**Product brief: double-sided UV exposure unit for circuit boards**

**Who and why**
- Small electronics workshops, laboratories and colleges that make their own boards.
- They need both photosensitive faces copied from film artwork at once, without turning the board.

**Work**
- Boards up to 400 x 300 mm and 1.6 mm thick, with a film on each face.
- Films pressed to the whole board at 40 kPa or more within 30 s. The operator can see when this is reached.
- At least 3 mW/cm² on each face, between 350 and 410 nm.
- Dose even within 10% either way over the largest board.
- Timed exposure to 600 s, in 1 s steps.

**Handling and safety**
- Both hands free for loading. Anything lifted stays up when fully open, and takes under 30 N at the hand.
- Ultraviolet falls below 2% before the cover is 5 degrees open. A finger must not defeat this.
- Survives a hand leaning on the work surface (200 N) and a 90 N pull on the open cover.

**Place**
- Bench space 750 mm wide and 850 mm deep, cables included, under a shelf at 700 mm.
- At most 32 kg, for two people to carry.
- Room at 10 to 35 °C; work surface below 45 °C.
- Work surfaces wiped with alcohol.
- 230 V, 50 Hz, through a fused IEC 60320 C14 inlet.

**Business**
- 200 a year; a mid-priced product.
- The maker is a general equipment shop with machining, sheet metal, welding, printing and finishing. Its suppliers offer moulding, casting, extrusion, cut plastics and rubber, glass and electronics.

**Design reasoning**

**What the brief turns into**

Pressing a 400 x 300 mm board at 40 kPa takes 0.4 x 0.3 x 40,000 = 4.8 kN. That force, even light on two faces, and a cover that opens under a 700 mm shelf decide the design.

**Design decisions**

1. **Let the atmosphere press the films.** A mechanical clamp would carry 4.8 kN through its frame and hinges. A vacuum under a flexible sheet puts the force straight on the board. I size it for 0.5 bar, which is 50 kPa.

2. **One pane below, a membrane above.** A second 592 x 512 x 5 mm pane would weigh 3.8 kg. Centred 277 mm from the hinge, it adds 10 N m to lift, and it does not follow an uneven board. A 0.2 mm polyester membrane does, and it bears alcohol. Its embossed grain leads air to a port outside the lamp window.

3. **Lid over frame, not a drawer.** A 540 mm drawer in front of a 592 mm housing, with 140 mm for cable behind, needs 1,272 mm. The limit is 850. So a lid and a separate membrane frame turn on the same two pins. The operator can check films and gauge under vacuum before shutting the lid.

4. **Open to 39 degrees.** The lid then reaches about 623 mm above the bench. At 55 degrees it would reach about 710 and strike the shelf. With the frame raised too, about 350 mm is free at the front.

**Sealing without loading the hinges**

5. **Foam seals, hard strips carry.** A 6 x 5 mm closed-cell foam ring lies on the glass. Two toggle latches close the frame until its membrane lies 3.2 mm above the glass, squeezing the foam by (5 - 3.2) / 5 = 36%. The vacuum then pulls the frame down, by an estimated 1.4 kN. PVC strips 3 mm thick stop it after 0.2 mm, so latches, hinges and glass bed do not carry that force. The strips also back the foam against being sucked inwards.

6. **Toughened glass, 5 mm.** A 200 N hand in the middle of the 560 x 480 mm span gives about 12 MPa (3F / 2πt² = 3.8 MPa, times about 3.1 for a palm-sized patch). Toughened glass to EN 12150 is rated at 120 MPa. Its bed lies over the base's 30 mm ledge, so the load passes straight into the housing.

7. **Pump.** The sealed space is 570 x 490 x 3.2 mm, or 0.9 litre. A 12 l/min diaphragm pump moves that in 4.5 s at free flow, which leaves time for its falling output. A normally open valve vents the frame when the pump stops.

**Light on both faces**

8. **LED banks.** They reach full output at once, which suits timing to 1 s. Each bank has 12 strips of nine 395 nm LEDs, on a 45 x 50 mm pitch. The lower bank is 94 mm from the work, about twice the pitch, so single LEDs blur together. The end strings get more current than the middle ones, to lift the edges.

9. **Power and heat.** A bank draws 3.6 A at 12 V, or 43 W. The target needs 7.1 W of light over its 540 x 440 mm, 17% of that. The base sheds about 70 W with pump and supply. At half its fan's free flow of 64 m³/h, the air warms by about 6.5 K.

10. **Interlock.** A wire loop on the lid presses a switch plunger by 6.5 mm, 485 mm from the hinge. The plunger is free at 0.8 degrees. It lies 5 mm down a 3.8 mm slot that takes the loop but no finger. Two poles in series cut both banks; a resistor leaves a glow of about 1% for laying up.

**Lifting and holding**

11. **Gas springs with friction brakes.** The shut lid weighs on its hinge with about 20.3 N m. The strut gives 13.9, the switch 1.5, and the brake resists with 4.1. Once the switch is clear, lifting takes (20.3 - 13.9 + 4.1) / 0.573 = 18 N. Fully open, strut and brake can hold 15.1 N m against 12.5, and still 14.7 at 10 °C. Two smaller springs hold the open frame with 7.2 N m against 5.6; lifting it takes (7 - 6.2 + 2.5) / 0.573 = 6 N. The strut is also the lid's end stop: a 90 N pull puts 90 x 573 / 201 = 257 N on it, so it must be a type sold for that use. Nor may that pull tip the unit. With lid and frame open, its weight of about 271 N would act 213 mm ahead of feet set 30 mm inside the rear wall. That gives 58 N m, against up to 90 x 0.710 = 64 from the pull. So steel arms under the floor carry the rear feet 50 mm behind the housing, within the cable's 140 mm. There the weight, with the arms, holds with 274 x 0.291 = 80 N m against 90 x 0.756 = 68.

**Making it at 200 a year**

- **Housing, tray and floor:** 1.2 mm steel, laser cut, and bent except for the flat floor. Moulds for a housing this size would not pay. Base and lid have returns at front and rear only, since a punch cannot leave a box with four; side angles are welded in. Clinch nuts supply threads the sheet is too thin for.
- **Hinge leaves:** laser-cut steel with curled eyes. Slots at hinges and latches take up bending and welding errors.
- **Foot arms and transit bar:** flat laser-cut steel, the arms tapped for their feet.
- **Frame:** mitred bars from an aluminium extrusion with thick walls where threads go, joined by corner keys.
- **Lamp rails, tie and grips:** sawn from aluminium stock. Brackets, backs, guards and clamp strips are laser cut, and bent where needed.
- **Pins and suction port:** turned.
- **Fascia, keys, handle posts and switch shroud:** printed, with no tooling.
- **Membrane:** laser cut. **Light seal:** die cut in one piece.
- **Bought:** glass, pump, valve, gauge, gas springs, latches, fans, 12 V supply, switches, inlet, feet, fittings and fasteners. Circuit boards are etched and assembled.

**Order of assembly**

1. Weld the housings, press in nuts and studs, and coat.
2. Fit controls, latches, transit bar and lid switch to the base.
3. Build the floor with supply, pump, valve, foot arms and feet; screw it in.
4. Pipe and wire through the open top, mains first, then fit the lower lamp.
5. Build the lid on the bench, pin it and the frame's hinge leaves to the base, fit the strut and connect its cable.
6. Bed the glass on its tray with port, strips and seal. Slide the tray in and screw it down.
7. Build the frame with its membrane, screw it to its hinge leaves and fit its springs.
8. Set hinges and latches; test earth, insulation, interlock and evenness.

**Check against the brief**

| Target | Verdict |
|---|---|
| Board 400 x 300 x 1.6 mm | Met: window 460 x 400, 3.2 mm under the membrane |
| 40 kPa within 30 s, visible | Gauge fitted; pressure and time to be tested |
| 3 mW/cm², 350 to 410 nm | 395 nm LEDs; irradiance to be tested |
| Dose within 10% | **Missed**: estimated 12% over 400 x 300, 9% over 355 x 260 |
| 600 s in 1 s steps | Met: three digits, to 999 s |
| Both hands free; stays open; under 30 N | Met by calculation: springs hold lid and frame open; lid 18 N, frame 6 N |
| Below 2% by 5 degrees, safe from a finger | Switch free at 0.8 degrees, about 1% glow; current to be tested. Finger kept out by the 3.8 mm slot |
| 200 N on the glass | Met by calculation: about 12 MPa, against 120 |
| 90 N on the open lid | To be tested with the chosen strut; by calculation the unit stays on its feet, 80 N m against 68 |
| 750 x 850 mm, shelf at 700 | Met: 653 x 732 with cable loop, about 700 wide with the latches swung out, 623 high when open |
| 32 kg | Met: 28 kg |
| Surface below 45 °C | To be tested; base air reaches about 42 °C in a 35 °C room |
| 230 V, C14 | Met: inlet with T3.15 A fuse; the 12 V supply gives 9 of its 12.5 A |
| Alcohol on work surfaces | Met: glass and polyester bear it, as do the PVC strips and EPDM seal |
| Mid-priced | Not costed; parts and labour must be priced before release |

**Trade-offs, and what must change**

- To even the dose, the outermost strips must get more current too, not only the end strings of each strip; how much has to be worked out and measured, and it may cost brightness in the middle. If that falls short, better evenness would take larger banks, and with them a larger and heavier housing.
- Below about 20 degrees the lid sinks by itself, but it may stop short of pressing its switch: its 20.3 N m stand against 13.9 + 4.1 + 1.5 = 19.5, and at 35 °C the strut gives 5% more. A strut of about 50 N instead of 55 would leave 2 N m for seating and still hold the open lid, with 14.1 against 12.5. Its force has to be settled first.
- The lid has no catch that shuts by itself. Before the unit is tipped, the transit bar must be screwed across base and lid, or the lid can swing open on someone. Upside down, lid, strut and switch push with 20.3 + 13.9 + 1.5 = 35.7 N m. That is 79 N at the bar, 452 mm from the hinge, or 9 MPa of shear in its M4 screws; even class 4.8 bears about 190. The bar is parked on the base's left side. Its upper end goes under the screw of the lamp bracket above, so the lid needs no further hole that could leak light.
- The light seal touches the frame but is not squeezed. Stray ultraviolet round the shut lid must be measured, and the lid reset in its hinge slots if any shows.
- The membrane wears and is replaced on the bench.

The model that follows still has the 55 N strut and does not yet have the new strip currents; both must be settled before release.

design.py (build123d, millimetres) builds the pieces and their assembly, and ends with product, the parts list, where each made piece names the folder of its shop programs. Its other words: bodies: what moves as one, the first standing still; joins: how the copies of a body hold; joints: a tree, each at 0 in the pose drawn; stops: copies that meet at the end of a range; loops: pins that close a linkage; followers: pushed along until they touch; order: each copy with the way it comes from, and how far; show: about six seconds of the product at work; pushed: stays until it is moved on; in_place: wound, tied or threaded where it sits; yearly: how many are made in a year; spec: the ratings, loads, sizes and flows of such a product; aside: pushed off its place meanwhile; harnesses: wires and cables with their ends, holds and runs, cut to length. Part 1 of 3:

FILE: design.py
"""Double-sided UV exposure unit for circuit boards: base, vacuum frame and lid, with a bank of LEDs above and below the work."""
import math

from build123d import *


# Base
W, D, BASE_H = 620, 540, 149
T = 1.2  # steel sheet, bent at an inside radius of T
RELIEF, SEAM = 3, 0.3  # at the corners of a folded box
EDGE_BREAK = 0.3  # shells and tray are too large to tumble: their cut edges are brushed by hand
NOSE, KINK = 52, 20  # the sloped front: how far it stands out, and the upright strip under it
FOOT_H, FOOT_IN = 15, 30
ARM_OUT, ARM_W, ARM_L, ARM_T, ARM_SCREWS = 50, 25, 135, 5, (-80, -110)  # the rear feet stand behind the housing, so that a pull on the open lid can't tip it
BASE_Z = FOOT_H + T
BASE_TOP = BASE_Z + BASE_H
FLANGE, LEDGE, ANGLE_LEG = 20, 30, 8  # returns at the bottom and the top
FLOOR_IN, FLOOR_PITCH = 11, 234  # screws
M3, M4, M5, M6 = 3.4, 4.5, 5.5, 6.6  # clearance holes
SETTING = 3  # slots at hinges and latches set frame and lid on their seals
CLINCH = {3: (4.2, 6.3, 1.5), 4: (5.4, 7.9, 2), 5: (6.4, 8.7, 2), 6: (8.7, 11, 4)}  # hole, body, height
SCREWS = {  # ISO 7380 by what they hold: thread, length
    **dict.fromkeys(("Floor", "Tray", "Post", "Bracket", "Base hinge", "Frame hinge", "Lid hinge", "P-clip", "Transit"), (4, 8)), "Unit": (4, 6), "Earth": (4, 10), "Rail": (4, 12),
    **dict.fromkeys(("Clamp", "Latch", "Catch", "Strip", "Tie", "Back", "Gauge", "Board"), (3, 6)), "Supply": (3, 4), "Switch": (3, 20), "Frame handle": (6, 16), "Lid handle": (6, 12), "Arm": (6, 12),
}
TAG_T, TAG_WIRE = 0.75, 1.65  # ring terminals: thickness, height of the wire
G18, G18_PITCH = 9.73, 0.907  # ISO 228 G1/8

# Platen and vacuum frame
TRAY_H, WINDOW = 10, (460, 400)
TRAY_IN, TRAY_PITCH = 9, 200  # screws along the sides only: with the frame up, tray and glass lift out for service
BED_T, BED_W, GLASS_T, GLASS_IN = 6, 15, 5, 14
GLASS_Z = BASE_TOP + T + BED_T
GLASS_TOP = GLASS_Z + GLASS_T
SEAL_T, SEAL_W, SEAL_IN, SEAL_R = 5, 6, 19, 12
# Hard strips on the glass back the seal. The vacuum (1.4 kN) draws the frame onto them within the hinges' play, so hinges, latches and bed bear none of it
STOP_T, STOP_W, STOP_R, STOP_PLAY = 3, 6, 0.5, 0.2
STOPS = {"Long": W - 2 * (SEAL_IN + SEAL_W + SEAL_R), "Short": D - 2 * (SEAL_IN + SEAL_W + SEAL_R)}
FILM_T = 0.2
FRAME_Z = GLASS_TOP + STOP_T + STOP_PLAY + FILM_T
BAR_W, BAR_H = 30, 20
BAR_OUT, BAR_LOW, BAR_WALL = 6, 4, 3  # the walls that take threads are thicker
CORNER_L, CORNER_T, CORNER_SCREW = 60, 12, (32, 16.5)
CLAMP_W, CLAMP_T, CLAMP_IN, CLAMP_PITCH = 12, 2, 8, 173
CLAMPS = {"Long": (W - 4, 4), "Short": (D - 2 * CLAMP_IN - CLAMP_W - 1, 3)}  # length, screws
PORT_HEAD, PORT_H, PORT_D, PORT_L, PORT_BORE, PORT_TAP, PORT_CHAMFER = 18, 2, 10, 16, 4.2, 6, 0.7  # M10 x 1; its head lies lower than the stops
PORT_SLOT_W, PORT_SLOT_H = 3, 1
LATCH_Y, HOOK_Z, BAIL_REACH, LATCH_HOLES, CATCH_HOLE = 20, 3, 19.5, (-13, -37), (8, 5.5)
LATCH_PITCH = LATCH_HOLES[0] - LATCH_HOLES[1]
TRANSIT_L = 140  # between the screws of the bar that holds the lid shut for carrying
LEVER_PIN, BAIL_PIN = (0, 0, 7), (-6, 0, 6.3)  # shut, the lever lies 7 degrees past centre

# Lid, hinges, gas springs
LID_H, RIM, OPEN = 92, 34, 39
BORDER_T, BORDER_IN, BORDER_R = 8, 4, 35
LID_Z = FRAME_Z + BAR_H + BORDER_T
RINGS = {  # inset, width, thickness, outer and inner radius
    "Glass bed": (GLASS_IN + 1, BED_W, BED_T, 0.5, 0.5),  # four butted lengths
    "Vacuum seal": (SEAL_IN, SEAL_W, SEAL_T, SEAL_W + SEAL_R, SEAL_R),  # one length, its ends bonded; drawn free, 260 N squeeze it 36%
    "Light seal": (BORDER_IN, RIM - BORDER_IN, BORDER_T, BORDER_R, 6),  # it only shades: it lies on the frame and is not squeezed
}
HINGE_X, LEAF_T, PIN_D, PIN_L, EYE_R = 234, 2.5, 8, 91, 4.15
KNUCKLE_R = EYE_R + LEAF_T
CLIP_X, GROOVE_D, GROOVE_W = 42.5, 6, 0.8  # for DIN 6799 6
LEAVES = {  # knuckles (middle, width), plate (width, from, to), screws (columns, rows)
    "Base": ([(-31, 22), (31, 22)], (84, 28, 102), ((-30, 30), (52, 92))),
    "Frame": ([(0, 18)], (38, 7.5, 24), ((-11, 11), [BORDER_T / 2 + BAR_H / 2])),
    "Lid": ([(-14.5, 10), (14.5, 10)], (70, 7.5, 56), ((-26, 0, 26), [16])),
}
PIVOT = Vector(0, D + KNUCKLE_R, LID_Z - BORDER_T / 2)  # frame and lid share their pins
HANDLE_PITCH, HANDLE_OUT, HANDLE_Z, GRIP_D, GRIP_L = 80, 26, 39, 13, 72
STRUT_Y, STRUT_STROKE, STRUT_L = 228, 150, 365  # its full length stops the open lid
STRUT_TOP = (336, 37)  # far enough back for a gas spring's dead length
STAY_LOW, STAY_Y, STAY_STROKE, STAY_L = (520, 147), 366, 90, 245
BALL_RISE, STUD_PLATE, PLATE_T = 9, 28, 3  # plates back the studs inside the walls
SWITCH_Y, SWITCH_Z, SWITCH_OUT, SWITCH_TRAVEL, SWITCH_HOLES = 62, 148, 6, 10, [(-9, 2), (9, -16)]
SWITCH_W, SWITCH_H, PLUNGER_TOP, BUSH_AT, BUSH_D, TAB_PITCH = 28, 50, 53, (-5, -14), 16, (4.5, 6)
SHROUD_T, SHROUD_TOP, NECK, NECK_SLOT = 2.5, 58, (24, 9), (19.5, 3.8)  # the slot takes the loop, and no finger
LOOP_WIRE, LOOP_R, LOOP_BEND, LOOP_Z, LOOP_DROP, LOOP_LEG = 2.5, 7, 6, 11, 17, 8  # shut, it presses the lid switch 6.5 of its 10

# Lamps and fans
STRIPS, STRIP_PITCH, STRIP_W, STRIP_L, PCB_T = 12, 45, 25, 440, 1.6
LEDS, LED_PITCH = 9, 50
STRIP_PADS = {(pole, way): (6.5 * pole + 2.5 * way, -213) for pole in (-1, 1) for way in (-1, 1)}  # plus and minus, each in and out
TIE_W, TIE_T = 10, 2  # the narrow bar between the middle strips
RAIL_Y, RAIL_L, RAIL_W, RAIL_T, RAIL_HOLE = 175, 548, 20, 6, 268
BACK_W, BACK_T, BACK_LIP, BACK_HOLE = 522, 1, 8, 225
LAMP_Z, BRACKET_SCREW = 70, 68  # above the lid's rim
POST_H = 60
FAN, FAN_T, FAN_PITCH, FAN_X = 80, 25, 71.5, 148

# Controls, measured across and up the sloped front
GAUGE_AT, GAUGE_PCD, ROCKER_AT, TIMER_AT = (-217, 70), 61, (44, 70), (189, 68.5)
FASCIA, FASCIA_T, LENS, DISPLAY, DISPLAY_AT = (153, 75), 4, (56, 24), (37.6, 19), (-38, 18)
KEYS = {  # size, places
    "Grey key": ((11, 11), [(-57, -16.5), (-41, -16.5), (4, -5.5)]),  # pump, mode, set
    "White key": ((11, 11), [(4, -21.5)]),  # stop
    "Red key": ((11, 11), [(19.5, -21.5)]),  # start
    "Wide key": ((19, 11), [(-17, -5.5), (-17, -21.5)]),  # up, down
    "Bank key": ((15, 13), [(53, -18)]),  # one side or both
}
KEY_PLAY, KEY_TRAVEL, LENS_T = 0.6, 0.25, 3
FASCIA_PEGS = [(-68, -3), (68, -3)]
BOARD, BOARD_Y, STANDOFF = (150, 98), 12, 10
BOARD_HOLES = [(x, y) for x in (-69, 69) for y in (-32, 24)] + [(-4, -32), (-4, 24), (41, 28)]
TERMINAL_Y, TERMINALS = 44, {"supply": -3.5, "lid": 16, "rear": 55, "lower": 34, "pump": -20}  # headers J1 to J5 on the board's back

SUPPLY_HOLES, PUMP_HOLES, MOUNT_H = (117, 77), (56, 48), 10
VALVE_X, VALVE_PORT, PUMP_X, PUMP_AXIS, PORT_Y = -150, 14, 20, 24, 45
TUBE_D, TUBE_BORE, TUBE_BEND, TUBE_Y = 6, 4, 22, 6
PORT_LOOP = (-135, 58, 116)  # slack that lets the tray be lifted and its tube unplugged
AIR_AT = (-140, 130)  # the air inlet, away from the supply and the mains wires

# Wiring
CABLE_D, CABLE_X = 7.7, 260  # the lid's cable, 5 x 1 mm2, crosses behind the right hinge
CABLE_LOOP, CABLE_STUB, CABLE_END = 270, 66, Pos(-12, 0, -43) * Rot(0, 35, 0)  # its jacket: between the glands, inside each, and where it ends there
ANCHOR_W, ANCHOR_H, ANCHOR_PITCH, ANCHOR_SLACK = 19, 4.6, 110, 1  # tie mounts, and the slack between two
P_CLIP_D, P_CLIP_T, P_CLIP_W, P_CLIP_REACH, P_CLIP_PITCH = 6, 1.2, 10, 11, 125
TIE_TAB, TIE_TAB_X, TIE_SLOT, TIE_BAR = (30, 13), 218, (5, 2), 6  # on the lamp's back, for the tie of the lower lamp's lead


def spot(at, out, x_dir=None):
    """A place on a face, its z pointing out of it."""
    return Location(Plane(at, x_dir=x_dir, z_dir=out))


def above(places, height):
    return [p * Pos(0, 0, height) for p in places]


def behind(places, depth=T):
    return [p * Pos(0, 0, -depth) * Rot(0, 180, 0) for p in places]


def corners(places, dx, dy):
    return [p * Pos(a * dx / 2, b * dy / 2) for p in places for a in SIDES for b in SIDES]


def point(place, *xyz):
    return (place * Pos(*xyz)).position


def axis(place, xyz=(0, 0, 1)):
    return point(place, *xyz) - place.position


def hinge_spots(leaf, zero=0):
    columns, rows = LEAVES[leaf][2]
    return [spot((s * HINGE_X + x, D, PIVOT.Z - zero + (z if leaf == "Lid" else -z)), REAR) for s in SIDES for x in columns for z in rows]


def anchors(row, first, count):
    return {f"{row} {k + 1}": first * Pos(k * ANCHOR_PITCH, 0) for k in range(count)}


SIDES, UP, DOWN, REAR = (-1, 1), (0, 0, 1), (0, 0, -1), (0, 1, 0)
FORWARD, LEFT, RIGHT = (0, -1, 0), (-1, 0, 0), (1, 0, 0)
SLOPE = math.degrees(math.atan2(BASE_H - KINK, NOSE))
FRONT = Pos(0, -NOSE, BASE_Z + KINK) * Rot(SLOPE, 0, 0)
GAUGE, ROCKER, TIMER = FRONT * Pos(*GAUGE_AT), FRONT * Pos(*ROCKER_AT) * Rot(0, 0, 90), FRONT * Pos(*TIMER_AT)
LID = Pos(PIVOT) * Rot(-OPEN, 0, 0) * Pos(-PIVOT) * Pos(0, 0, LID_Z)
BARS = {"Front": Pos(0, 0, FRAME_Z), "Rear": Pos(0, D, FRAME_Z) * Rot(0, 0, 180),
        "Left": Pos(-W / 2, D / 2, FRAME_Z) * Rot(0, 0, -90), "Right": Pos(W / 2, D / 2, FRAME_Z) * Rot(0, 0, 90)}
LAMPS = [Pos(0, D / 2, BASE_Z + POST_H + RAIL_T + PCB_T), LID * Pos(0, D / 2, LAMP_Z) * Rot(0, 180, 0)]
STRIP_X = [(k - (STRIPS - 1) / 2) * STRIP_PITCH for k in range(STRIPS)]

# Fixing places in the base and its floor
TRAY_SPOTS = [Pos(s * (W / 2 - TRAY_IN), D / 2 + k * TRAY_PITCH, BASE_TOP) for s in SIDES for k in (-1, 0, 1)]
FLOOR_ANGLES = [Pos(s * W / 2, (D - NOSE) / 2, BASE_Z) * Rot(0, 0, 90 + 90 * s) for s in SIDES]
ANGLE_SPOTS = behind([p * Pos(FLOOR_IN, k * FLOOR_PITCH) for p in FLOOR_ANGLES for k in (-1, 0, 1)], 0)
FLOOR_SPOTS = [spot((s * FLOOR_PITCH / 2, y, BASE_Z), DOWN) for s in SIDES for y in (FLOOR_IN - NOSE, D - FLOOR_IN)]
FOOT_SPOTS = [spot((s * (W / 2 - FOOT_IN), FOOT_IN - NOSE, FOOT_H), DOWN) for s in SIDES]
FOOT_ARMS = [Pos(s * (W / 2 - FOOT_IN), D + ARM_OUT, FOOT_H - ARM_T) for s in SIDES]
REAR_FEET = [spot(p.position, DOWN) for p in FOOT_ARMS]
ARM_SPOTS = [spot(point(p, 0, y, ARM_T), DOWN) for p in FOOT_ARMS for y in ARM_SCREWS]
GAUGE_SPOTS = [GAUGE * Rot(0, 0, a) * Pos(0, GAUGE_PCD / 2) for a in (0, 120, 240)]
CATCHES = [spot((s * W / 2, LATCH_Y, FRAME_Z + HOOK_Z), (s, 0, 0), UP) for s in SIDES]
LATCHES = [p * Pos(-BAIL_REACH, 0) for p in CATCHES]
LATCH_SPOTS = [p * Pos(x, 0) for p in LATCHES for x in LATCH_HOLES]
# The transit bar is parked here. With the lid shut, a lamp bracket's screw lies straight above the first place, in reach of the bar
TRANSIT_SPOTS = [spot((-W / 2, D / 2 - RAIL_Y + y, LID_Z + BRACKET_SCREW - TRANSIT_L), LEFT, REAR) for y in (0, TRANSIT_L)]
SWITCH = spot((-W / 2, SWITCH_Y, SWITCH_Z), (-1, 0, 0), (0, -1, 0))
SWITCH_SPOTS = [SWITCH * Pos(*at) for at in SWITCH_HOLES]
BASE_FAN, INLET, BASE_GLAND = (spot((x, D, z), REAR, (-1, 0, 0)) for x, z in ((60, 80), (200, 50), (CABLE_X, 88)))
BASE_EARTHS = [spot((140, D, z), REAR, (-1, 0, 0)) for z in (45, 75, 105)]  # a stud each for supply, inlet and lid
STAY_FEET = [spot((s * W / 2, *STAY_LOW), (s, 0, 0)) for s in SIDES]
STAY_HEADS = [spot((s * W / 2, STAY_Y, FRAME_Z + BAR_H / 2), (s, 0, 0)) for s in SIDES]
PORT = Pos(GAUGE_AT[0], PORT_Y, GLASS_TOP + 0.8)
GAUGE_TEE = GAUGE * Pos(0, 0, -56)
VALVE_TEE = spot((VALVE_X, TUBE_Y, BASE_Z + VALVE_PORT), REAR, (1, 0, 0))
VALVE, PUMP, SUPPLY = Pos(VALVE_X, TUBE_Y + 29, BASE_Z), Pos(PUMP_X, TUBE_Y, BASE_Z + MOUNT_H), Pos(165, 110, BASE_Z) * Rot(0, 0, -90)
POSTS, MOUNTS = corners([Pos(0, D / 2, BASE_Z)], 2 * RAIL_HOLE, 2 * RAIL_Y), corners(above([PUMP], -MOUNT_H), *PUMP_HOLES)
UNIT_SPOTS, SUPPLY_SPOTS = behind(MOUNTS + [VALVE * Pos(8 * s, 0) for s in SIDES]), behind(corners([SUPPLY], *SUPPLY_HOLES))

# Fixing places in the lid, from its front edge and its rim
LID_FANS = [spot((s * FAN_X, D, LID_H / 2), REAR, (-1, 0, 0)) for s in SIDES]
LID_GLAND, LID_EARTH = spot((CABLE_X, D, 66), REAR, (-1, 0, 0)), spot((W / 2, 34, BRACKET_SCREW), (1, 0, 0), (0, -1, 0))
STRUT_HEAD = spot((W / 2, *STRUT_TOP), (1, 0, 0))
STRUT_OPEN = (LID * STRUT_HEAD).position
STRUT_FOOT = spot((W / 2, STRUT_Y, STRUT_OPEN.Z - math.sqrt(STRUT_L ** 2 - (STRUT_OPEN.Y - STRUT_Y) ** 2)), (1, 0, 0))
BRACKET_SPOTS = [spot((s * W / 2, D / 2 + b * RAIL_Y, BRACKET_SCREW), (s, 0, 0)) for s in SIDES for b in SIDES]
HANDLE_SPOTS = [spot((s * HANDLE_PITCH / 2, 0, HANDLE_Z), (0, -1, 0), (-s, 0, 0)) for s in SIDES]
LOOP = Pos(-W / 2, SWITCH_Y, LOOP_Z)

# What holds the wiring; each bundle runs along its place's x. Mains stays on the floor, 12 V on the walls, and both outside the light's way
P_CLIPS = [Pos(x, 440 - P_CLIP_PITCH * k, BASE_Z) * Rot(0, 0, turn) for k, (x, turn) in enumerate(((185, -90), (135, -120), (85, -90), (85, -90)))]
P_CLIP_SPOTS = [p * Pos(0, P_CLIP_REACH) for p in P_CLIPS]
BASE_ANCHORS = {
    **anchors("front", spot((90, LEDGE / 2, BASE_TOP - T), DOWN, LEFT), 4), **anchors("valve", FRONT * spot((10, 30, -T), DOWN, LEFT), 2),
    **anchors("side", spot((W / 2 - T, 75, 120), LEFT, REAR), 4), **anchors("ledge", spot((130, D - LEDGE / 2, BASE_TOP - T), DOWN, RIGHT), 2),
    "pump": FRONT * spot((80, 75, -T), DOWN, FORWARD), "earth": spot((HINGE_X, D - T, 133), FORWARD, LEFT),
}
LID_ANCHORS = {
    **anchors("wall", spot((W / 2 - T, 410, 50), LEFT, FORWARD), 3), "lamp": spot((W / 2 - T, 100, 35), LEFT, FORWARD),
    "roof 1": spot((250, 522, LID_H - T), DOWN, LEFT), "roof 2": spot((117, 500, LID_H - T), DOWN, LEFT), "rear": spot((35, D - T, 76), FORWARD, LEFT),
}
ANCHORS = BASE_ANCHORS | {name: LID * place for name, place in LID_ANCHORS.items()}
COUPLINGS = {  # plug pairs: kind, where they meet (x toward the load), body, the end that feeds and the end that is fed
    "lid": ("Mini-Fit 2x2", ANCHORS["side 4"] * Pos(45, 10, 9), "base", "Side loom.lid", "Lid cable.plug"),
    "fan": ("JST SM 2", ANCHORS["side 4"] * Pos(45, -12, 9), "base", "Side loom.fan", "Base fan lead.plug"),
    "lamp": ("Mini-Fit 2", ANCHORS["lamp"] * Pos(-40, 0, 8), "lid", "Lid cable.lamp", "Upper lamp lead.plug"),
    "fans": ("Mini-Fit 2", LID * spot((292, 485, 82), DOWN, REAR), "lid", "Lid cable.fans", "Lid fan lead.plug"),
}


def rod(d, z0, z1, mode=Mode.ADD):
    with Locations((0, 0, (z0 + z1) / 2)):
        Cylinder(d / 2, abs(z1 - z0), mode=mode)


def block(x, y, z0, z1, mode=Mode.ADD):
    with Locations((0, 0, (z0 + z1) / 2)):
        Box(x, y, abs(z1 - z0), mode=mode)


def hexagon(flats, z0, z1, mode=Mode.ADD):
    with BuildSketch(Plane.XY.offset(z0)) as section:
        RegularPolygon(flats / 2, 6, major_radius=False)
    extrude(section.sketch, z1 - z0, mode=mode)


def pierce(places, d):
    with Locations(*places):
        rod(d, -2 * T, 2 * T, CUT)


CUT, ALONG_X, ALONG_Y = Mode.SUBTRACT, Rot(0, 90, 0), Rot(-90, 0, 0)


def grille(places):
    """Three rings of slots and four screw holes, for a fan."""
    with BuildSketch(*places) as slots:
        for r in (37, 28.5, 20):
            Circle(r)
            Circle(r - 6, mode=CUT)
        with PolarLocations(0, 2, 45, 180):
            Rectangle(FAN, 3, mode=CUT)
        with GridLocations(FAN_PITCH, FAN_PITCH, 2, 2):
            Circle(2.6)
    extrude(slots.sketch, 2 * T, both=True, mode=CUT)


def break_edges(sheet):
    """Chamfers both sides of every cut made so far. Round holes stay square, as clinch nuts need."""
    cuts = [face.edges() for face in sheet.faces()]
    across = sheet.edges().filter_by(lambda edge: abs(edge.length - T) < 0.001)
    chamfer([edge for cut in cuts if len(cut & across) == 2 for edge in cut - across], EDGE_BREAK)


def folded_box(outline, flange):
    """Sheet box of width W, open below, with returns at front and rear. outline: its side, from the lower front corner by way of the rear."""
    (y0, z0), (y1, _), (_, z1), (y2, _) = outline[:4]
    with BuildSketch(Plane.YZ) as side:
        Polygon(*outline, align=None)
        offset(amount=-2 * T)
        offset(amount=2 * T)
    with BuildPart() as box:
        with BuildSketch(Plane.XZ), Locations((0, z1 - D / 2)):  # top and sides
            RectangleRounded(W, D, 2 * T)
            offset(amount=-T, mode=CUT)
        extrude(amount=D, both=True)
        with BuildSketch(Plane.YZ):  # relieved at the ends of their bends
            add(side.sketch_local)
            with Locations(((y1 + y2) / 2, z1)):
                Rectangle(2 * D, 2 * RELIEF, mode=CUT)
                Rectangle(y1 - y2 - 2 * RELIEF, 2 * RELIEF)
        extrude(amount=W, both=True, mode=Mode.INTERSECT)
        with BuildSketch(Plane.YZ):  # front, top and rear
            add(side.sketch_local)
            offset(amount=-T, mode=CUT)
        extrude(amount=W / 2 - RELIEF, both=True)
        with BuildSketch(Plane.YZ):  # between the bends they reach out to the sides
            for a, b in zip(map(Vector, outline), map(Vector, outline[1:] + outline[:1])):
                if a.Y != b.Y:
                    with Locations(spot((a + b) / 2, UP, b - a)):
                        Rectangle((b - a).length - 2 * RELIEF, T, align=(Align.CENTER, Align.MIN))
        extrude(amount=W / 2 - T - SEAM, both=True)
        with Locations((0, (y0 + y1) / 2)):
            block(W - 2 * RELIEF, y1 - y0 - 2 * flange, z0, z0 + T, CUT)
    return box.part


def side_angle(flange, depth):
    """The return along one side of a box, welded in because a brake's punch can't pass four returns."""
    with BuildPart() as angle:
        with BuildSketch(Plane.XZ), Locations((T, 0)):
            RectangleRounded(100, 100, 2 * T, align=Align.MIN)
            offset(amount=-T, mode=CUT)
            Rectangle(flange - T, ANGLE_LEG, align=Align.MIN, mode=Mode.INTERSECT)
        extrude(amount=depth / 2 - flange - SEAM, both=True)
    return angle.part


def make_rim_angle():
    return side_angle(RIM, D)


def make_floor_angle():
    with BuildPart() as angle:
        add(side_angle(FLANGE, D + NOSE))
        pierce([Pos(FLOOR_IN, k * FLOOR_PITCH) for k in (-1, 0, 1)], CLINCH[4][0])
    return angle.part


def make_base_shell(brushed=True):
    with BuildPart() as base:
        add(folded_box([(-NOSE, BASE_Z), (D, BASE_Z), (D, BASE_TOP), (0, BASE_TOP), (-NOSE, BASE_Z + KINK)], FLANGE))
        with BuildSketch(Pos(0, D / 2, BASE_TOP)):
            RectangleRounded(W - 2 * LEDGE, D - 2 * LEDGE, 8)
        extrude(amount=-T, mode=CUT)
        grille([BASE_FAN])
        if brushed:
            break_edges(base)
        with BuildSketch(ROCKER):  # covered cut-outs keep square edges for the snaps
            Rectangle(28.5, 22)
        with BuildSketch(INLET):
            RectangleRounded(27.5, 32, 2)  # IEC 60320 C14 with fuse
        with BuildSketch(*LATCH_SPOTS):
            SlotCenterToCenter(SETTING, M3)
        with BuildSketch(TIMER):
            for (x, y), places in [*KEYS.values(), (DISPLAY, [DISPLAY_AT])]:
                with Locations(*places):
                    RectangleRounded(x + 3 * KEY_PLAY, y + 3 * KEY_PLAY, 1)
        extrude(amount=-T, mode=CUT)
        pierce([GAUGE], 50)
        pierce(GAUGE_SPOTS + SWITCH_SPOTS + [TIMER * Pos(*at) for at in BOARD_HOLES], CLINCH[3][0])
        pierce(TRAY_SPOTS + FLOOR_SPOTS + hinge_spots("Base") + TRANSIT_SPOTS, CLINCH[4][0])
        pierce([STRUT_FOOT, *STAY_FEET], M5)
        pierce([TIMER * Pos(*at) for at in FASCIA_PEGS], M3)
        pierce([BASE_GLAND], 16.4)
        pierce(BASE_EARTHS, 4)
        pierce([SWITCH * Pos(*BUSH_AT)], BUSH_D + 0.4)
    return base.part


def make_floor():
    with BuildPart() as floor:
        with BuildSketch(Plane.XY.offset(FOOT_H)):
            with Locations((0, (D - NOSE) / 2)):
                RectangleRounded(W - 6, D + NOSE - 6, 5)
            with Locations(AIR_AT), GridLocations(10, 60, 20, 2):
                SlotOverall(50, 2, rotation=90, mode=CUT)
        extrude(amount=T)
        pierce(FLOOR_SPOTS + ANGLE_SPOTS, M5)  # wide for M4, as their nuts lie across bends and welds
        pierce(POSTS + UNIT_SPOTS, M4)
        pierce(SUPPLY_SPOTS, M3)
        pierce(FOOT_SPOTS + ARM_SPOTS, CLINCH[6][0])
        pierce(P_CLIP_SPOTS, CLINCH[4][0])
    return floor.part


def make_lid_shell(brushed=True):
    with BuildPart() as lid:
        add(folded_box([(0, 0), (D, 0), (D, LID_H), (0, LID_H)], RIM))
        pierce(BRACKET_SPOTS + [LID_EARTH], M4)
        pierce(HANDLE_SPOTS, M6)
        pierce(hinge_spots("Lid", LID_Z), CLINCH[4][0])
        pierce([STRUT_HEAD], M5)
        pierce([LID_GLAND], 16.4)
        pierce([LOOP * Pos(0, s * LOOP_R) * ALONG_X for s in SIDES], LOOP_WIRE + 0.1)
        grille(LID_FANS)
        if brushed:
            break_edges(lid)
    return lid.part


def make_glass_tray(brushed=True):
    with BuildPart() as tray:
        with Locations(Pos(0, 0, BASE_TOP) * Rot(0, 180, 0)):
            add(folded_box([(0, -2 * TRAY_H), (D, -2 * TRAY_H), (D, 0), (0, 0)], FLANGE))
        split(bisect_by=Plane.XY.offset(BASE_TOP + TRAY_H), keep=Keep.BOTTOM)
        with BuildSketch(Pos(0, D / 2, BASE_TOP)):
            RectangleRounded(*WINDOW, 2)
        extrude(amount=T, mode=CUT)
        pierce(TRAY_SPOTS, M4)
        pierce([Pos(GAUGE_AT[0], PORT_Y, BASE_TOP)], 28)
        if brushed:
            break_edges(tray)
    return tray.part


def make_ring(name):
    inset, width, thickness, outer_r, inner_r = RINGS[name]
    with BuildPart() as ring:
        with BuildSketch():
            RectangleRounded(W - 2 * inset, D - 2 * inset, outer_r)
            RectangleRounded(W - 2 * (inset + width), D - 2 * (inset + width), inner_r, mode=CUT)
        extrude(amount=thickness)
    return ring.part


def make_seal_stop(kind):
    with BuildPart() as stop:
        with BuildSketch(Plane.YZ):
            RectangleRounded(STOP_W, STOP_T, STOP_R, align=Align.MIN)
        extrude(amount=STOPS[kind] / 2, both=True)
    return stop.part


def make_suction_port():
    with BuildPart() as port:
        rod(PORT_HEAD, 0, PORT_H)
        rod(PORT_D, -PORT_L, 0)
        chamfer(port.edges().group_by(Axis.Z)[0] + port.edges().group_by(Axis.Z)[-1], PORT_CHAMFER)
        rod(PORT_BORE, -PORT_L, PORT_H, CUT)
        rod(5, -PORT_L, PORT_TAP - PORT_L, CUT)  # M5 for the push-in fitting
        block(PORT_HEAD, PORT_SLOT_W, PORT_H - PORT_SLOT_H, PORT_H, CUT)  # stays open when the membrane lies on the head
    return port.part


def bar_holes(side):
    """Mouth, direction, diameter, depth and kind of each hole in a frame bar."""
    length, screws = (W, CLAMPS["Long"][1]) if side in ("Front", "Rear") else (D, CLAMPS["Short"][1])
    holes = [(((k - (screws - 1) / 2) * CLAMP_PITCH, CLAMP_IN, 0), UP, 3, BAR_LOW, "tap") for k in range(screws)]
    holes += [((s * (length / 2 - CORNER_SCREW[0]), CORNER_SCREW[1], BAR_H), DOWN, M3, BAR_WALL, "sink") for s in SIDES]
    if side == "Front":  # the handle's screws pass the inner wall and bear on the thick one
        holes += [((s * HANDLE_PITCH / 2, BAR_W, BAR_H / 2), (0, -1, 0), 11, BAR_WALL, "plain") for s in SIDES]
        return holes + [((s * HANDLE_PITCH / 2, 0, BAR_H / 2), REAR, M6, BAR_OUT, "plain") for s in SIDES]
    if side == "Rear":
        return holes + [((p.position.X, 0, BAR_H / 2), REAR, 4, BAR_OUT, "tap") for p in hinge_spots("Frame")]
    way = 1 if side == "Right" else -1
    holes += [((way * (LATCH_Y - D / 2) + s * CATCH_HOLE[1], 0, HOOK_Z + CATCH_HOLE[0]), REAR, 3, BAR_OUT, "tap") for s in SIDES]
    return holes + [((way * (STAY_Y - D / 2), 0, BAR_H / 2), REAR, 5, BAR_OUT, "tap")]


def make_frame_bar(side):
    half = (W if side in ("Front", "Rear") else D) / 2
    with BuildPart() as bar:
        with BuildSketch():
            Polygon((-half, 0), (half, 0), (half - BAR_W, BAR_W), (BAR_W - half, BAR_W), align=None)
        extrude(amount=BAR_H)
        with Locations((0, BAR_OUT, BAR_LOW)):
            Box(W, BAR_W - BAR_OUT - BAR_WALL, BAR_H - BAR_LOW - BAR_WALL, align=(Align.CENTER, Align.MIN, Align.MIN), mode=CUT)
        for at, way, d, depth, kind in bar_holes(side):
            with Locations(spot(at, -Vector(way))):
                if kind == "sink":
                    CounterSinkHole(d / 2, 3.36, depth, 90)
                else:
                    Hole(d / 2, depth)
    return bar.part


def make_corner_key():
    a, b = BAR_OUT + 0.25, BAR_W - BAR_WALL - 0.25
    with BuildPart() as key:
        with BuildSketch() as plan:
            Polygon((a, a), (CORNER_L, a), (CORNER_L, b), (b, b), (b, CORNER_L), (a, CORNER_L), align=None)
            fillet(plan.vertices().sort_by_distance((b, b, 0))[1:], 2)
            with Locations(CORNER_SCREW, CORNER_SCREW[::-1]):
                Circle(1.5, mode=CUT)
        extrude(amount=CORNER_T)
    return key.part


def make_clamp_strip(kind):
    length, screws = CLAMPS[kind]
    with BuildPart() as strip:
        with BuildSketch():
            RectangleRounded(length, CLAMP_W, 1.5)
            with GridLocations(CLAMP_PITCH, 0, screws, 1):
                Circle(M3 / 2, mode=CUT)
        extrude(amount=CLAMP_T)
    return strip.part


def make_membrane():
    with BuildPart() as film:
        with BuildSketch():
            RectangleRounded(W - 4, D - 4, 2)
            with GridLocations(CLAMP_PITCH, D - 2 * CLAMP_IN, CLAMPS["Long"][1], 2):
                Circle(2, mode=CUT)
            with GridLocations(W - 2 * CLAMP_IN, CLAMP_PITCH, 2, CLAMPS["Short"][1]):
                Circle(2, mode=CUT)
        extrude(amount=FILM_T)
    return film.part


def make_hinge_leaf(kind):
    knuckles, (width, top, end), (columns, rows) = LEAVES[kind]
    hang = (Align.CENTER, Align.MAX)
    with BuildPart() as leaf:
        with BuildSketch(Plane.XZ.offset(EYE_R)) as plate:
            with Locations((0, -top)):
                Rectangle(width, end - top, align=hang)
            fillet(plate.vertices().group_by(Axis.Y)[0], 3)
            for middle, wide in knuckles:
                with Locations((middle, 0)):
                    Rectangle(wide, top, align=hang)
            with Locations(*[(x, -z) for x in columns for z in rows]):
                if kind == "Frame":
                    Circle(M4 / 2, mode=CUT)
                else:
                    SlotCenterToCenter(SETTING, M4, rotation=90, mode=CUT)
        extrude(amount=LEAF_T)
        for middle, wide in knuckles:
            with BuildSketch(Plane.YZ.offset(middle)):
                Circle(KNUCKLE_R)
                Circle(EYE_R, mode=CUT)
                Rectangle(10, 10, align=Align.MAX, mode=CUT)
            extrude(amount=wide / 2, both=True)
    return leaf.part


def make_stud_plate():
    with BuildPart() as plate:
        with BuildSketch():
            RectangleRounded(STUD_PLATE, STUD_PLATE, 3)
            Circle(CLINCH[5][0] / 2, mode=CUT)
        extrude(amount=PLATE_T)
    return plate.part


def make_latch_plate():  # slides with its latch behind the slotted wall
    with BuildPart() as plate:
        with BuildSketch():
            SlotCenterToCenter(LATCH_PITCH, 10)
            with GridLocations(LATCH_PITCH, 0, 2, 1):
                Circle(1.5, mode=CUT)
        extrude(amount=PLATE_T)
    return plate.part


def make_transit_bar():
    """Its slot takes up the lid's setting."""
    with BuildPart() as bar:
        with BuildSketch():
            SlotCenterToCenter(TRANSIT_L, 14)
            with Locations((-TRANSIT_L / 2, 0)):
                Circle(M4 / 2, mode=CUT)
            with Locations((TRANSIT_L / 2, 0)):
                SlotCenterToCenter(SETTING, M4, mode=CUT)
        extrude(amount=LEAF_T)
    return bar.part


def make_foot_arm():
    """Lies under the floor; its origin is over the rear foot that it carries."""
    with BuildPart() as arm:
        with BuildSketch():
            with Locations((0, (ARM_W - ARM_L) / 2)):
                RectangleRounded(ARM_W, ARM_L, 5)
            Circle(3, mode=CUT)  # M6 for the foot
            with Locations(*[(0, y) for y in ARM_SCREWS]):
                Circle(M6 / 2, mode=CUT)
        extrude(amount=ARM_T)
    return arm.part


def make_hinge_pin():
    with BuildPart() as pin:
        rod(PIN_D, -PIN_L / 2, PIN_L / 2)
        chamfer(pin.edges().filter_by(GeomType.CIRCLE), 0.5)
        for s in SIDES:
            rod(PIN_D, s * CLIP_X, s * (CLIP_X + GROOVE_W), CUT)
        rod(GROOVE_D, -CLIP_X - 1, CLIP_X + 1)
    return pin.part


def make_handle_post():
    inner = (HANDLE_PITCH - GRIP_L) / 2 + 8  # the face that the grip enters
    with BuildPart() as post:
        with BuildSketch(Plane.XZ) as side:
            Polygon((-9, 0), (8, 0), (8, 12), (inner, 16), (inner, HANDLE_OUT + 9), (0, HANDLE_OUT + 9), (-9, 14), align=None)
            fillet(side.vertices().filter_by(lambda v: v.X < 1 and v.Y > 1), 8)
        extrude(amount=9, both=True)
        fillet(post.edges().filter_by(lambda e: abs(e.center().Y) > 8 and e.center().Z > 1 and (e.center().X < 5 or e.center().Z > HANDLE_OUT + 8)), 5)
        with Locations(Pos(inner, 0, HANDLE_OUT) * ALONG_X):
            rod(GRIP_D + 0.2, -8, 0, CUT)
        rod(8, 0, 14, CUT)  # for the M6 insert
    return post.part


def make_grip():
    with BuildPart() as grip:
        rod(GRIP_D, -GRIP_L / 2, GRIP_L / 2)
    return grip.part


def make_striker():
    """Wire loop on the lid that presses the lid switch."""
    x, start = -SWITCH_OUT, LOOP_LEG + LOOP_BEND - SWITCH_OUT
    with BuildPart() as loop:
        with BuildLine():
            for s in SIDES:
                FilletPolyline((start, s * LOOP_R, 0), (x, s * LOOP_R, 0), (x, s * LOOP_R, -LOOP_DROP), radius=LOOP_BEND)
            ThreePointArc((x, -LOOP_R, -LOOP_DROP), (x, 0, -LOOP_DROP - LOOP_R), (x, LOOP_R, -LOOP_DROP))
        with BuildSketch(Plane.YZ.offset(start)), Locations((-LOOP_R, 0)):
            Circle(LOOP_WIRE / 2)
        sweep()
    return loop.part


def make_switch_shroud():
    """Screwed over the lid switch: its plunger lies at the bottom of a narrow slot."""
    shoulder, face = SWITCH_H / 2 + SEAM, 2 * SWITCH_OUT
    with BuildPart() as shroud:
        with BuildSketch(Pos(0, shoulder, SWITCH_OUT) * ALONG_Y):
            RectangleRounded(*NECK, 3)
        extrude(amount=SHROUD_TOP - shoulder)
        with BuildSketch(Pos(0, SHROUD_TOP, SWITCH_OUT) * ALONG_Y):
            SlotOverall(*NECK_SLOT)
        extrude(amount=PLUNGER_TOP - SWITCH_TRAVEL - SHROUD_TOP, mode=CUT)
        chamfer(shroud.faces().sort_by(Axis.Y)[-1].inner_wires()[0].edges(), 1)
        block(SWITCH_W, 2 * shoulder, face, face + SHROUD_T)
        with Locations((0, shoulder + SHROUD_T)):
            block(SWITCH_W, 2 * SHROUD_T, SWITCH_OUT - NECK[1] / 2, face + SHROUD_T)
        with Locations(Pos(0, 0, SWITCH_OUT) * ALONG_Y):
            rod(6, 0, PLUNGER_TOP + 0.5, CUT)
        with Locations(*SWITCH_HOLES):
            Hole(M3 / 2)
    return shroud.part


def make_led_strip():
    with BuildPart() as strip:
        block(STRIP_W, STRIP_L, 0, PCB_T)
        with GridLocations(0, 2 * RAIL_Y, 1, 2):
            Hole(1.6)
        with Locations(*STRIP_PADS.values()):
            Hole(0.8)
    return strip.part


def make_lamp_rail():
    with BuildPart() as rail:
        block(RAIL_L, RAIL_W, 0, RAIL_T)
        with Locations(*[(x, 0) for x in STRIP_X + [-BACK_HOLE, 0, BACK_HOLE]]):
            Hole(1.5)
        with GridLocations(2 * RAIL_HOLE, 0, 2, 1):
            Hole(M4 / 2)
    return rail.part


def make_lamp_tie():
    with BuildPart() as tie:
        block(TIE_W, STRIP_L, 0, TIE_T)
        with GridLocations(0, 2 * RAIL_Y, 1, 2):
            Hole(M3 / 2)
    return tie.part


def make_lamp_back():
    with BuildPart() as back:
        with BuildSketch(Plane.XZ):
            RectangleRounded(BACK_W, 2 * BACK_LIP, 2 * BACK_T, align=(Align.CENTER, Align.MAX))
            offset(amount=-BACK_T, mode=CUT)
        extrude(amount=STRIP_L / 2, both=True)
        split(bisect_by=Plane.XY.offset(-BACK_LIP))
        with BuildSketch(Pos(TIE_TAB_X, -STRIP_L / 2)):
            RectangleRounded(TIE_TAB[0], 2 * TIE_TAB[1], 3)
            with Locations((0, TIE_BAR + TIE_SLOT[1] / 2 - TIE_TAB[1])):
                SlotOverall(*TIE_SLOT, mode=CUT)
        extrude(amount=-BACK_T)
        pierce(corners([Pos()], 2 * BACK_HOLE, 2 * RAIL_Y), M3)
    return back.part


def make_lamp_bracket():
    reach, drop = W / 2 - T - RAIL_HOLE, LAMP_Z + PCB_T + RAIL_T - BRACKET_SCREW
    with BuildPart() as bracket:
        with BuildSketch(Plane.XZ), Locations((0, T)):
            RectangleRounded(100, 100, 2 * T, align=Align.MAX)
            offset(amount=-T, mode=CUT)
            Rectangle(reach + 6.5, drop + 10, align=Align.MAX, mode=Mode.INTERSECT)
        extrude(amount=RAIL_W / 2, both=True)
        pierce([Pos(-reach, 0), Pos(0, 0, -drop) * ALONG_X], CLINCH[4][0])
    return bracket.part


def make_fan_guard():
    with BuildPart() as guard:
        with BuildSketch():
            Circle(FAN / 2 - 0.5)
            with PolarLocations(0, 2, 45, 180):
                SlotCenterToCenter(FAN_PITCH * math.sqrt(2), 9)
        extrude(amount=T)
        grille([Pos()])
    return guard.part


def make_fascia():
    with BuildPart() as fascia:
        with BuildSketch():
            RectangleRounded(*FASCIA, 4)
        extrude(amount=FASCIA_T)
        fillet(fascia.edges().group_by(Axis.Z)[-1], 1)
        with BuildSketch(Plane.XY.offset(FASCIA_T)):
            RectangleRounded(FASCIA[0] - 6, FASCIA[1] - 6, 2)
        extrude(amount=-1, mode=CUT)
        with BuildSketch():
            for (x, y), places in [*KEYS.values(), (LENS, [DISPLAY_AT])]:
                with Locations(*places):
                    RectangleRounded(x + 2 * KEY_PLAY, y + 2 * KEY_PLAY, 1.5)
        extrude(amount=FASCIA_T, mode=CUT)
        with Locations(*FASCIA_PEGS):
            rod(3, -2, 0)
    return fascia.part


def make_lens():
    with BuildPart() as lens:
        with BuildSketch():
            RectangleRounded(*LENS, 1.5)
        extrude(amount=LENS_T)
    return lens.part


def make_key(name):
    with BuildPart() as key:
        with BuildSketch(Plane.XY.offset(5.5 - STANDOFF)):
            RectangleRounded(*KEYS[name][0], 1.5)
        extrude(amount=STANDOFF - 0.5)
        fillet(key.edges().group_by(Axis.Z)[-1], 0.8)
        block(2.6, 2.6, -STANDOFF, 7.3 - STANDOFF, CUT)  # takes the switch's square head
    return key.part


def make_timer_board():
    with BuildPart() as board:
        with Locations((0, BOARD_Y)):
            block(*BOARD, 0, PCB_T)
        with Locations(*BOARD_HOLES):
            Hole(1.6)
    return board.part


# Bought parts
def make_glass():
    with BuildPart() as glass:
        with BuildSketch():
            RectangleRounded(W - 2 * GLASS_IN, D - 2 * GLASS_IN, 3)
            with Locations((GAUGE_AT[0], PORT_Y - D / 2)):
                Circle(PORT_D / 2 + 1, mode=CUT)
        extrude(amount=GLASS_T)
    return glass.part


def make_screw(d, length):
    """ISO 7380 button head, or the 4.8 pan-head fan screw."""
    head, high, key = {3: (5.7, 1.65, 2), 4: (7.6, 2.2, 2.5), 4.8: (9.1, 4, 3), 6: (10.5, 3.3, 4)}[d]
    with BuildPart() as screw:
        rod(head, 0, high)
        fillet(screw.edges().group_by(Axis.Z)[-1], 0.45 * d)
        rod(d, -length, 0)
        hexagon(key, high / 3, high, CUT)
    return screw.part


def make_sunk_screw():
    with BuildPart() as screw:
        Cone(1.5, 3.36, 1.86, align=(Align.CENTER, Align.CENTER, Align.MAX))
        rod(3, -10, 0)
        hexagon(2, -1.3, 0, CUT)
    return screw.part


def make_nut(d, flats, high):
    with BuildPart() as nut:
        hexagon(flats, 0, high)
        Hole(d / 2)
    return nut.part


def make_flange_nut(d, flats, high, flange):
    with BuildPart() as nut:
        rod(flange, 0, d / 5)
        hexagon(flats, 0, high)
        Hole(d / 2)
    return nut.part


def make_round(bore, *steps):
    """Any plain round part, from its steps (diameter, from, to)."""
    with BuildPart() as part:
        for step in steps:
            rod(*step)
        if bore:
            Hole(bore / 2)
    return part.part


def make_clinch_nut(d):
    hole, body, high = CLINCH[d]
    return make_round(d, (hole, -0.9, 0), (body, 0, high))


def make_e_clip():
    with BuildPart() as clip:
        add(make_round(GROOVE_D, (12, 0, 0.7)))
        with Locations((5, 0)):
            block(10, 4.8, 0, 0.7, CUT)
    return clip.part


def make_earth_tag():
    with BuildPart() as tag:
        rod(8, 0, TAG_T)
        with Locations((4, 0)):
            block(8, 2.8, 0, TAG_T)
        with Locations(Pos(0, 0, TAG_WIRE) * ALONG_X):
            rod(4.3, 7, 17)
        Hole(2.15)
    return tag.part


def make_tie_mount():
    with BuildPart() as mount:
        block(ANCHOR_W, ANCHOR_W, 0, 1.8)
        block(9, 9, 0, ANCHOR_H)
        fillet(mount.edges().filter_by(Axis.Z), 1.5)
        with PolarLocations(0, 2, 0, 180):
            block(ANCHOR_W, 4, 1.8, ANCHOR_H - 1.2, CUT)
    return mount.part


def make_p_clip():
    """Screwed shut round a bundle that runs along x."""
    r = P_CLIP_D / 2 + P_CLIP_T
    with BuildPart() as clip:
        with BuildSketch(Plane.YZ):
            Rectangle(P_CLIP_REACH + P_CLIP_W / 2, 2 * P_CLIP_T, align=Align.MIN)
            with Locations((0, r)):
                Circle(r)
                Circle(P_CLIP_D / 2, mode=CUT)
        extrude(amount=P_CLIP_W / 2, both=True)
        fillet(clip.edges().filter_by(Axis.Z).group_by(Axis.Y)[-1], 4)
        with Locations((0, P_CLIP_REACH)):
            Hole(2.2)
    return clip.part


def make_gland():
    with BuildPart() as gland:
        add(make_round(CABLE_D, (16, -8, 0), (21.2, 0, 20), (17.5, 20, 25)))  # its seal is drawn tight on the cable
        rod(10, -8, 15, CUT)
    return gland.part


def make_foot(high=FOOT_H):
    with BuildPart() as foot:
        Cone(12.5, 10.5, high, align=(Align.CENTER, Align.CENTER, Align.MIN))
        fillet(foot.edges().group_by(Axis.Z)[-1], 1.5)
        rod(23, 0, 2, CUT)
    return foot.part


def make_ball_stud():
    with BuildPart() as stud:
        hexagon(8, 0, 3)
        rod(5, -10, 0)
        rod(4.3, 0, BALL_RISE)
        with Locations((0, 0, BALL_RISE)):
            Sphere(4)
    return stud.part


def gas_spring_half(steps, bores=()):
    """A socket for an 8 mm ball at the origin, with a tube or a rod along x."""
    with BuildPart() as half:
        rod(13, -2.4, 5.6)
        fillet(half.edges().group_by(Axis.Z)[-1], 1.5)
        with Locations(ALONG_X):
            for step in [(8, 5.2, 16), *steps]:
                rod(*step)
            for bore in bores:
                rod(*bore, CUT)
        Sphere(4.1, mode=CUT)
    return half.part


def make_gas_tube(stroke):
    return gas_spring_half([(15, 16, stroke + 46)], [(11.2, 20, stroke + 26), (6.2, 20, stroke + 46)])


def make_gas_rod(stroke, length):
    end = length - stroke - 20
    return gas_spring_half([(6, 16, end), (11, end - 6, end)])


def make_latch_base():
    with BuildPart() as base:
        with Locations((-19.5, 0)):
            block(47, 10.7, 0, 1)
        with GridLocations(0, 9.7, 1, 2):
            block(7, 1, 0, 10.5)
        with Locations(Pos(LEVER_PIN) * ALONG_Y):
            rod(3, -7, 7)
            for s in SIDES:
                rod(4.8, s * 6.6, s * 7.2)
        pierce([Pos(x, 0) for x in LATCH_HOLES], M3)
    return base.part


def make_latch_lever():
    with BuildPart() as lever:
        with BuildSketch(Plane.XZ) as cheek:
            Polygon((4, 3), (4, 11), (-20, 11), (-20, 7), (-8, 2.5), align=None)
            fillet(cheek.vertices().group_by(Axis.X)[-1], 3.5)
        extrude(amount=6.5, both=True)
        block(36, 11, 0, 12, CUT)
        with Locations(Pos(0, 0, 9) * ALONG_X):
            rod(3, -27, -20)
        for at, d in ((LEVER_PIN, 3.1), (BAIL_PIN, 2.6)):
            with Locations(Pos(at) * ALONG_Y):
                rod(d, -7, 7, CUT)
    return lever.part


def make_latch_knob():
    with BuildPart() as knob:
        with Locations(Pos(-26.5, 0, 9) * ALONG_X):
            Sphere(6)
            rod(3, -0.5, 7, CUT)
    return knob.part


def make_latch_bail():
    (x, _, z), end = BAIL_PIN, BAIL_REACH + 1.32
    with BuildPart() as bail:
        with BuildLine(Plane.XY.offset(z)):
            FilletPolyline((x, -5.5), (x, -9), (end, -9), (end, 9), (x, 9), (x, 5.5), radius=2)
        with BuildSketch(spot((x, -5.5, z), REAR)):
            Circle(1.25)
        sweep()
    return bail.part


def make_catch_plate():
    with BuildPart() as plate:
        with Locations((6, 0)):
            block(13, 20, 0, 1)
        with BuildSketch(Plane.XZ):  # the hook curls over the bail
            with Locations((2.5, 7)):
                Circle(3.5)
                Circle(2.5, mode=CUT)
                Rectangle(4, 4, align=(Align.MAX, Align.MIN), mode=Mode.INTERSECT)
            Rectangle(1, 7, align=(Align.MAX, Align.MIN))
        extrude(amount=5, both=True)
        pierce([Pos(CATCH_HOLE[0], s * CATCH_HOLE[1]) for s in SIDES], M3)
    return plate.part


def make_fan_frame():
    """The air leaves at z = 0."""
    with BuildPart() as frame:
        with BuildSketch(Plane.XY, Plane.XY.offset(FAN_T - 4)):
            RectangleRounded(FAN, FAN, 4)
            with GridLocations(FAN_PITCH, FAN_PITCH, 2, 2):
                Circle(2.15, mode=CUT)
        extrude(amount=4)
        rod(FAN - 0.4, 0, FAN_T)
        Hole(38.2)
        rod(35, 0, 3)
        rod(8, 0, 15)
        with PolarLocations(0, 2, 45, 180):
            block(78, 4, 0, 3)
    return frame.part


def make_fan_rotor():
    with BuildPart() as rotor:
        rod(35, 3.2, FAN_T - 1)
        with PolarLocations(26, 7), Locations(Pos(0, 0, 13.5) * Rot(50, 0, 0)):
            Box(21, 21, 1)
        rod(8.1, 0, 15.1, CUT)
    return rotor.part


def make_gauge_case():
    with BuildPart() as case:
        rod(53, 0, 9)
        fillet(case.edges().group_by(Axis.Z)[-1], 3)
        rod(58, 0, 1.5)
        with PolarLocations(GAUGE_PCD / 2, 3, 90):
            rod(8, 0, 1.5)
            Hole(M3 / 2)
        rod(49, -24, 0)
        block(14, 14, -34, -24)
        rod(G18, -42, -34)
        rod(2.5, -42, -26, CUT)
        rod(44, 3, 9, CUT)
        rod(2.1, -3, 3, CUT)
    return case.part


def make_gauge_dial():
    with BuildPart() as dial:
        add(make_round(2.1, (44, 3, 3.5)))
        with PolarLocations(18.5, 21, -45, 270, endpoint=True):
            block(3.5, 0.6, 3, 3.5, CUT)
    return dial.part


def make_gauge_pointer():
    with BuildPart() as pointer:
        with BuildSketch(Pos(0, 0, 4) * Rot(0, 0, -135)):
            Circle(5.5)
            Polygon((-1.2, -8), (1.2, -8), (0.3, 18), (-0.3, 18), align=None)
        extrude(amount=0.6)
        rod(2, -3, 4)
    return pointer.part


def make_rocker_housing():
    with BuildPart() as housing:
        block(31, 25, 0, 2.2)
        chamfer(housing.edges().group_by(Axis.Z)[-1], 0.5)
        block(28.2, 21.7, -17, 0)
        with BuildSketch(Plane.XZ):  # snap wedges
            Polygon((14, -T), (14, -11), (14.85, -3), (14.35, -T), align=None)
            mirror(about=Plane.YZ)
        extrude(amount=5, both=True)
        block(26.2, 20.3, -5.6, 3, CUT)
        with Locations(Pos(0, 0, 1.1) * ALONG_Y):
            rod(1.3, -10.6, 10.6, CUT)
        with Locations((5, 0)), GridLocations(10, 11, 2, 2):
            block(0.8, 6.3, -26, -17)
    return housing.part


def make_rocker():
    with BuildPart() as rocker:
        with BuildSketch(Plane.XZ), Locations(Pos(0, 1.1) * Rot(0, 0, 8)):
            Circle(12.9)
            Polygon((0, 1.4), (-13, 3.2), (-13, -2), (13, -2), (13, 3.2), align=None, mode=Mode.INTERSECT)
        extrude(amount=10, both=True)
        with Locations(Pos(0, 0, 1.1) * ALONG_Y):
            rod(1.2, -10.5, 10.5)
    return rocker.part

def make_inlet():
    with BuildPart() as inlet:
        block(31, 36, 0, 3)
        block(27.1, 31.6, -24, 0)
        fillet(inlet.edges().filter_by(Axis.Z), 2.3)
        with BuildSketch(Pos(0, 5, 3)):
            Polygon((-12.3, -8.3), (12.3, -8.3), (12.3, 3.3), (7.3, 8.3), (-7.3, 8.3), (-12.3, 3.3), align=None)
        extrude(amount=-16.5, mode=CUT)
        with Locations((-7, 3), (7, 3), (0, 7)):
            block(2, 4, -14, 1.5)
            block(0.8, 6.3, -32, -24)
        with BuildSketch(Plane.XZ):  # snap wedges
            Polygon((13.25, -1.6), (13.25, -8.5), (14.5, -1.6), align=None)
            mirror(about=Plane.YZ)
        extrude(amount=4, both=True)
        with Locations((0, -10.2)):  # fuse drawer
            block(24, 8, 1.5, 3, CUT)
            block(23, 7, 1.5, 3)
    return inlet.part


def make_supply():
    with BuildPart() as supply:
        block(159, 97, 0, 30)
        with Locations((71, 0)):
            block(17, 97, 1.5, 30, CUT)
        with Locations((70, -12)):
            block(15, 68, 0, 17)
            with GridLocations(0, 9.5, 1, 8):
                block(15, 1.5, 17, 25)
            with GridLocations(0, 9.5, 1, 7):
                rod(6.6, 17, 19.5)
        with Locations((-8.5, 0)), GridLocations(10, 0, 12, 1):
            block(4, 76, 29, 30, CUT)
        with GridLocations(*SUPPLY_HOLES, 2, 2):
            rod(3, 0, 4, CUT)
    return supply.part


def make_terminal_cover():
    with BuildPart() as cover, Locations((79.5, -12.25, 29.5)):
        for length, height in ((16.7, 1.2), (1.2, 7)):
            Box(length, 68, height, align=(Align.MAX, Align.CENTER, Align.MAX))
    return cover.part


def make_pump():
    with BuildPart() as pump:
        block(70, 58, 0, 5)
        with Locations((-32, 0)):
            block(46, 38, 5, 45)
            rod(10, 45, 58)  # silencer on the outlet
        with Locations(Pos(0, 0, PUMP_AXIS) * ALONG_X):
            rod(36, -9, 55)
            rod(12, -70, -55)
            rod(TUBE_D, -70, -56, CUT)
            rod(TUBE_BORE, -56, -30, CUT)
            with GridLocations(0, 24, 1, 2):
                block(4.8, 0.8, 55, 62)
        with Locations((-32, 0)):
            rod(3, PUMP_AXIS, 58, CUT)
        with GridLocations(*PUMP_HOLES, 2, 2):
            rod(4, 0, 5, CUT)
    return pump.part


def make_pump_mount():
    with BuildPart() as mount:
        rod(12, 0, MOUNT_H)
        rod(4, MOUNT_H, MOUNT_H + 6)
        rod(4, 0, 6, CUT)
    return mount.part


def make_valve_body():
    with BuildPart() as body:
        block(24, 30, 0, 22)
        rod(22, 22, 50)
        rod(6, 10, 40, CUT)
        rod(3, 3.5, 10, CUT)  # the seat
        with Locations(Pos(0, 0, VALVE_PORT) * ALONG_Y):
            rod(G18, -15, -7, CUT)
            rod(4, -7, 0, CUT)
        with Locations(Pos(0, 0, 5) * ALONG_Y):
            rod(4, -2, 15, CUT)  # to the air
        with GridLocations(16, 0, 2, 1):
            rod(4, 0, 7, CUT)
            block(0.8, 4.8, 50, 57)
    return body.part


def make_tee(female):
    with BuildPart() as tee:
        rod(10, 0, 9)
        hexagon(13, 9, 21 if female else 14)
        rod(G18, 14, 21 if female else 20, CUT if female else Mode.ADD)
        with Locations(ALONG_X):
            rod(12, -19, 19)
            rod(TUBE_BORE, -5, 5, CUT)
            for s in SIDES:
                rod(TUBE_D, 5 * s, 19 * s, CUT)
        rod(3.5, 0, 21, CUT)
    return tee.part


def make_fitting():
    with BuildPart() as fitting:
        hexagon(12, 0, 4)
        rod(11.8, 4, 19)
        rod(5, -4, 0)
        rod(TUBE_D, 2, 19, CUT)
        Hole(1.25)
    return fitting.part


def make_tube(*points):
    with BuildPart() as tube:
        with BuildLine():
            FilletPolyline(*points, radius=TUBE_BEND)
        with BuildSketch(spot(points[0], points[1] - points[0])):
            Circle(TUBE_D / 2)
            Circle(TUBE_BORE / 2, mode=CUT)
        sweep()
    return tube.part


def make_switch_body():
    with BuildPart() as body:
        block(SWITCH_W, SWITCH_H, 0, 2 * SWITCH_OUT)
        fillet(body.edges().filter_by(Axis.Z), 2)
        with Locations(BUSH_AT):  # the terminals pass through the wall in a bush
            rod(BUSH_D, -3, 0)
            with GridLocations(*TAB_PITCH, 3, 2):
                block(0.8, 4.8, -11, -3)
        with Locations(*SWITCH_HOLES):
            Hole(1.6)
        with Locations(Pos(0, 0, SWITCH_OUT) * ALONG_Y):
            rod(5.1, 10, SWITCH_H / 2, CUT)
            rod(7.1, 10 - SWITCH_TRAVEL, 14, CUT)
    return body.part


def make_tact_body():
    with BuildPart() as body:
        block(6, 6, 0, 3.5)
        rod(3.5, 2, 3.5, CUT)
        block(4.5, 4.5, 2 - KEY_TRAVEL, 3, CUT)
    return body.part
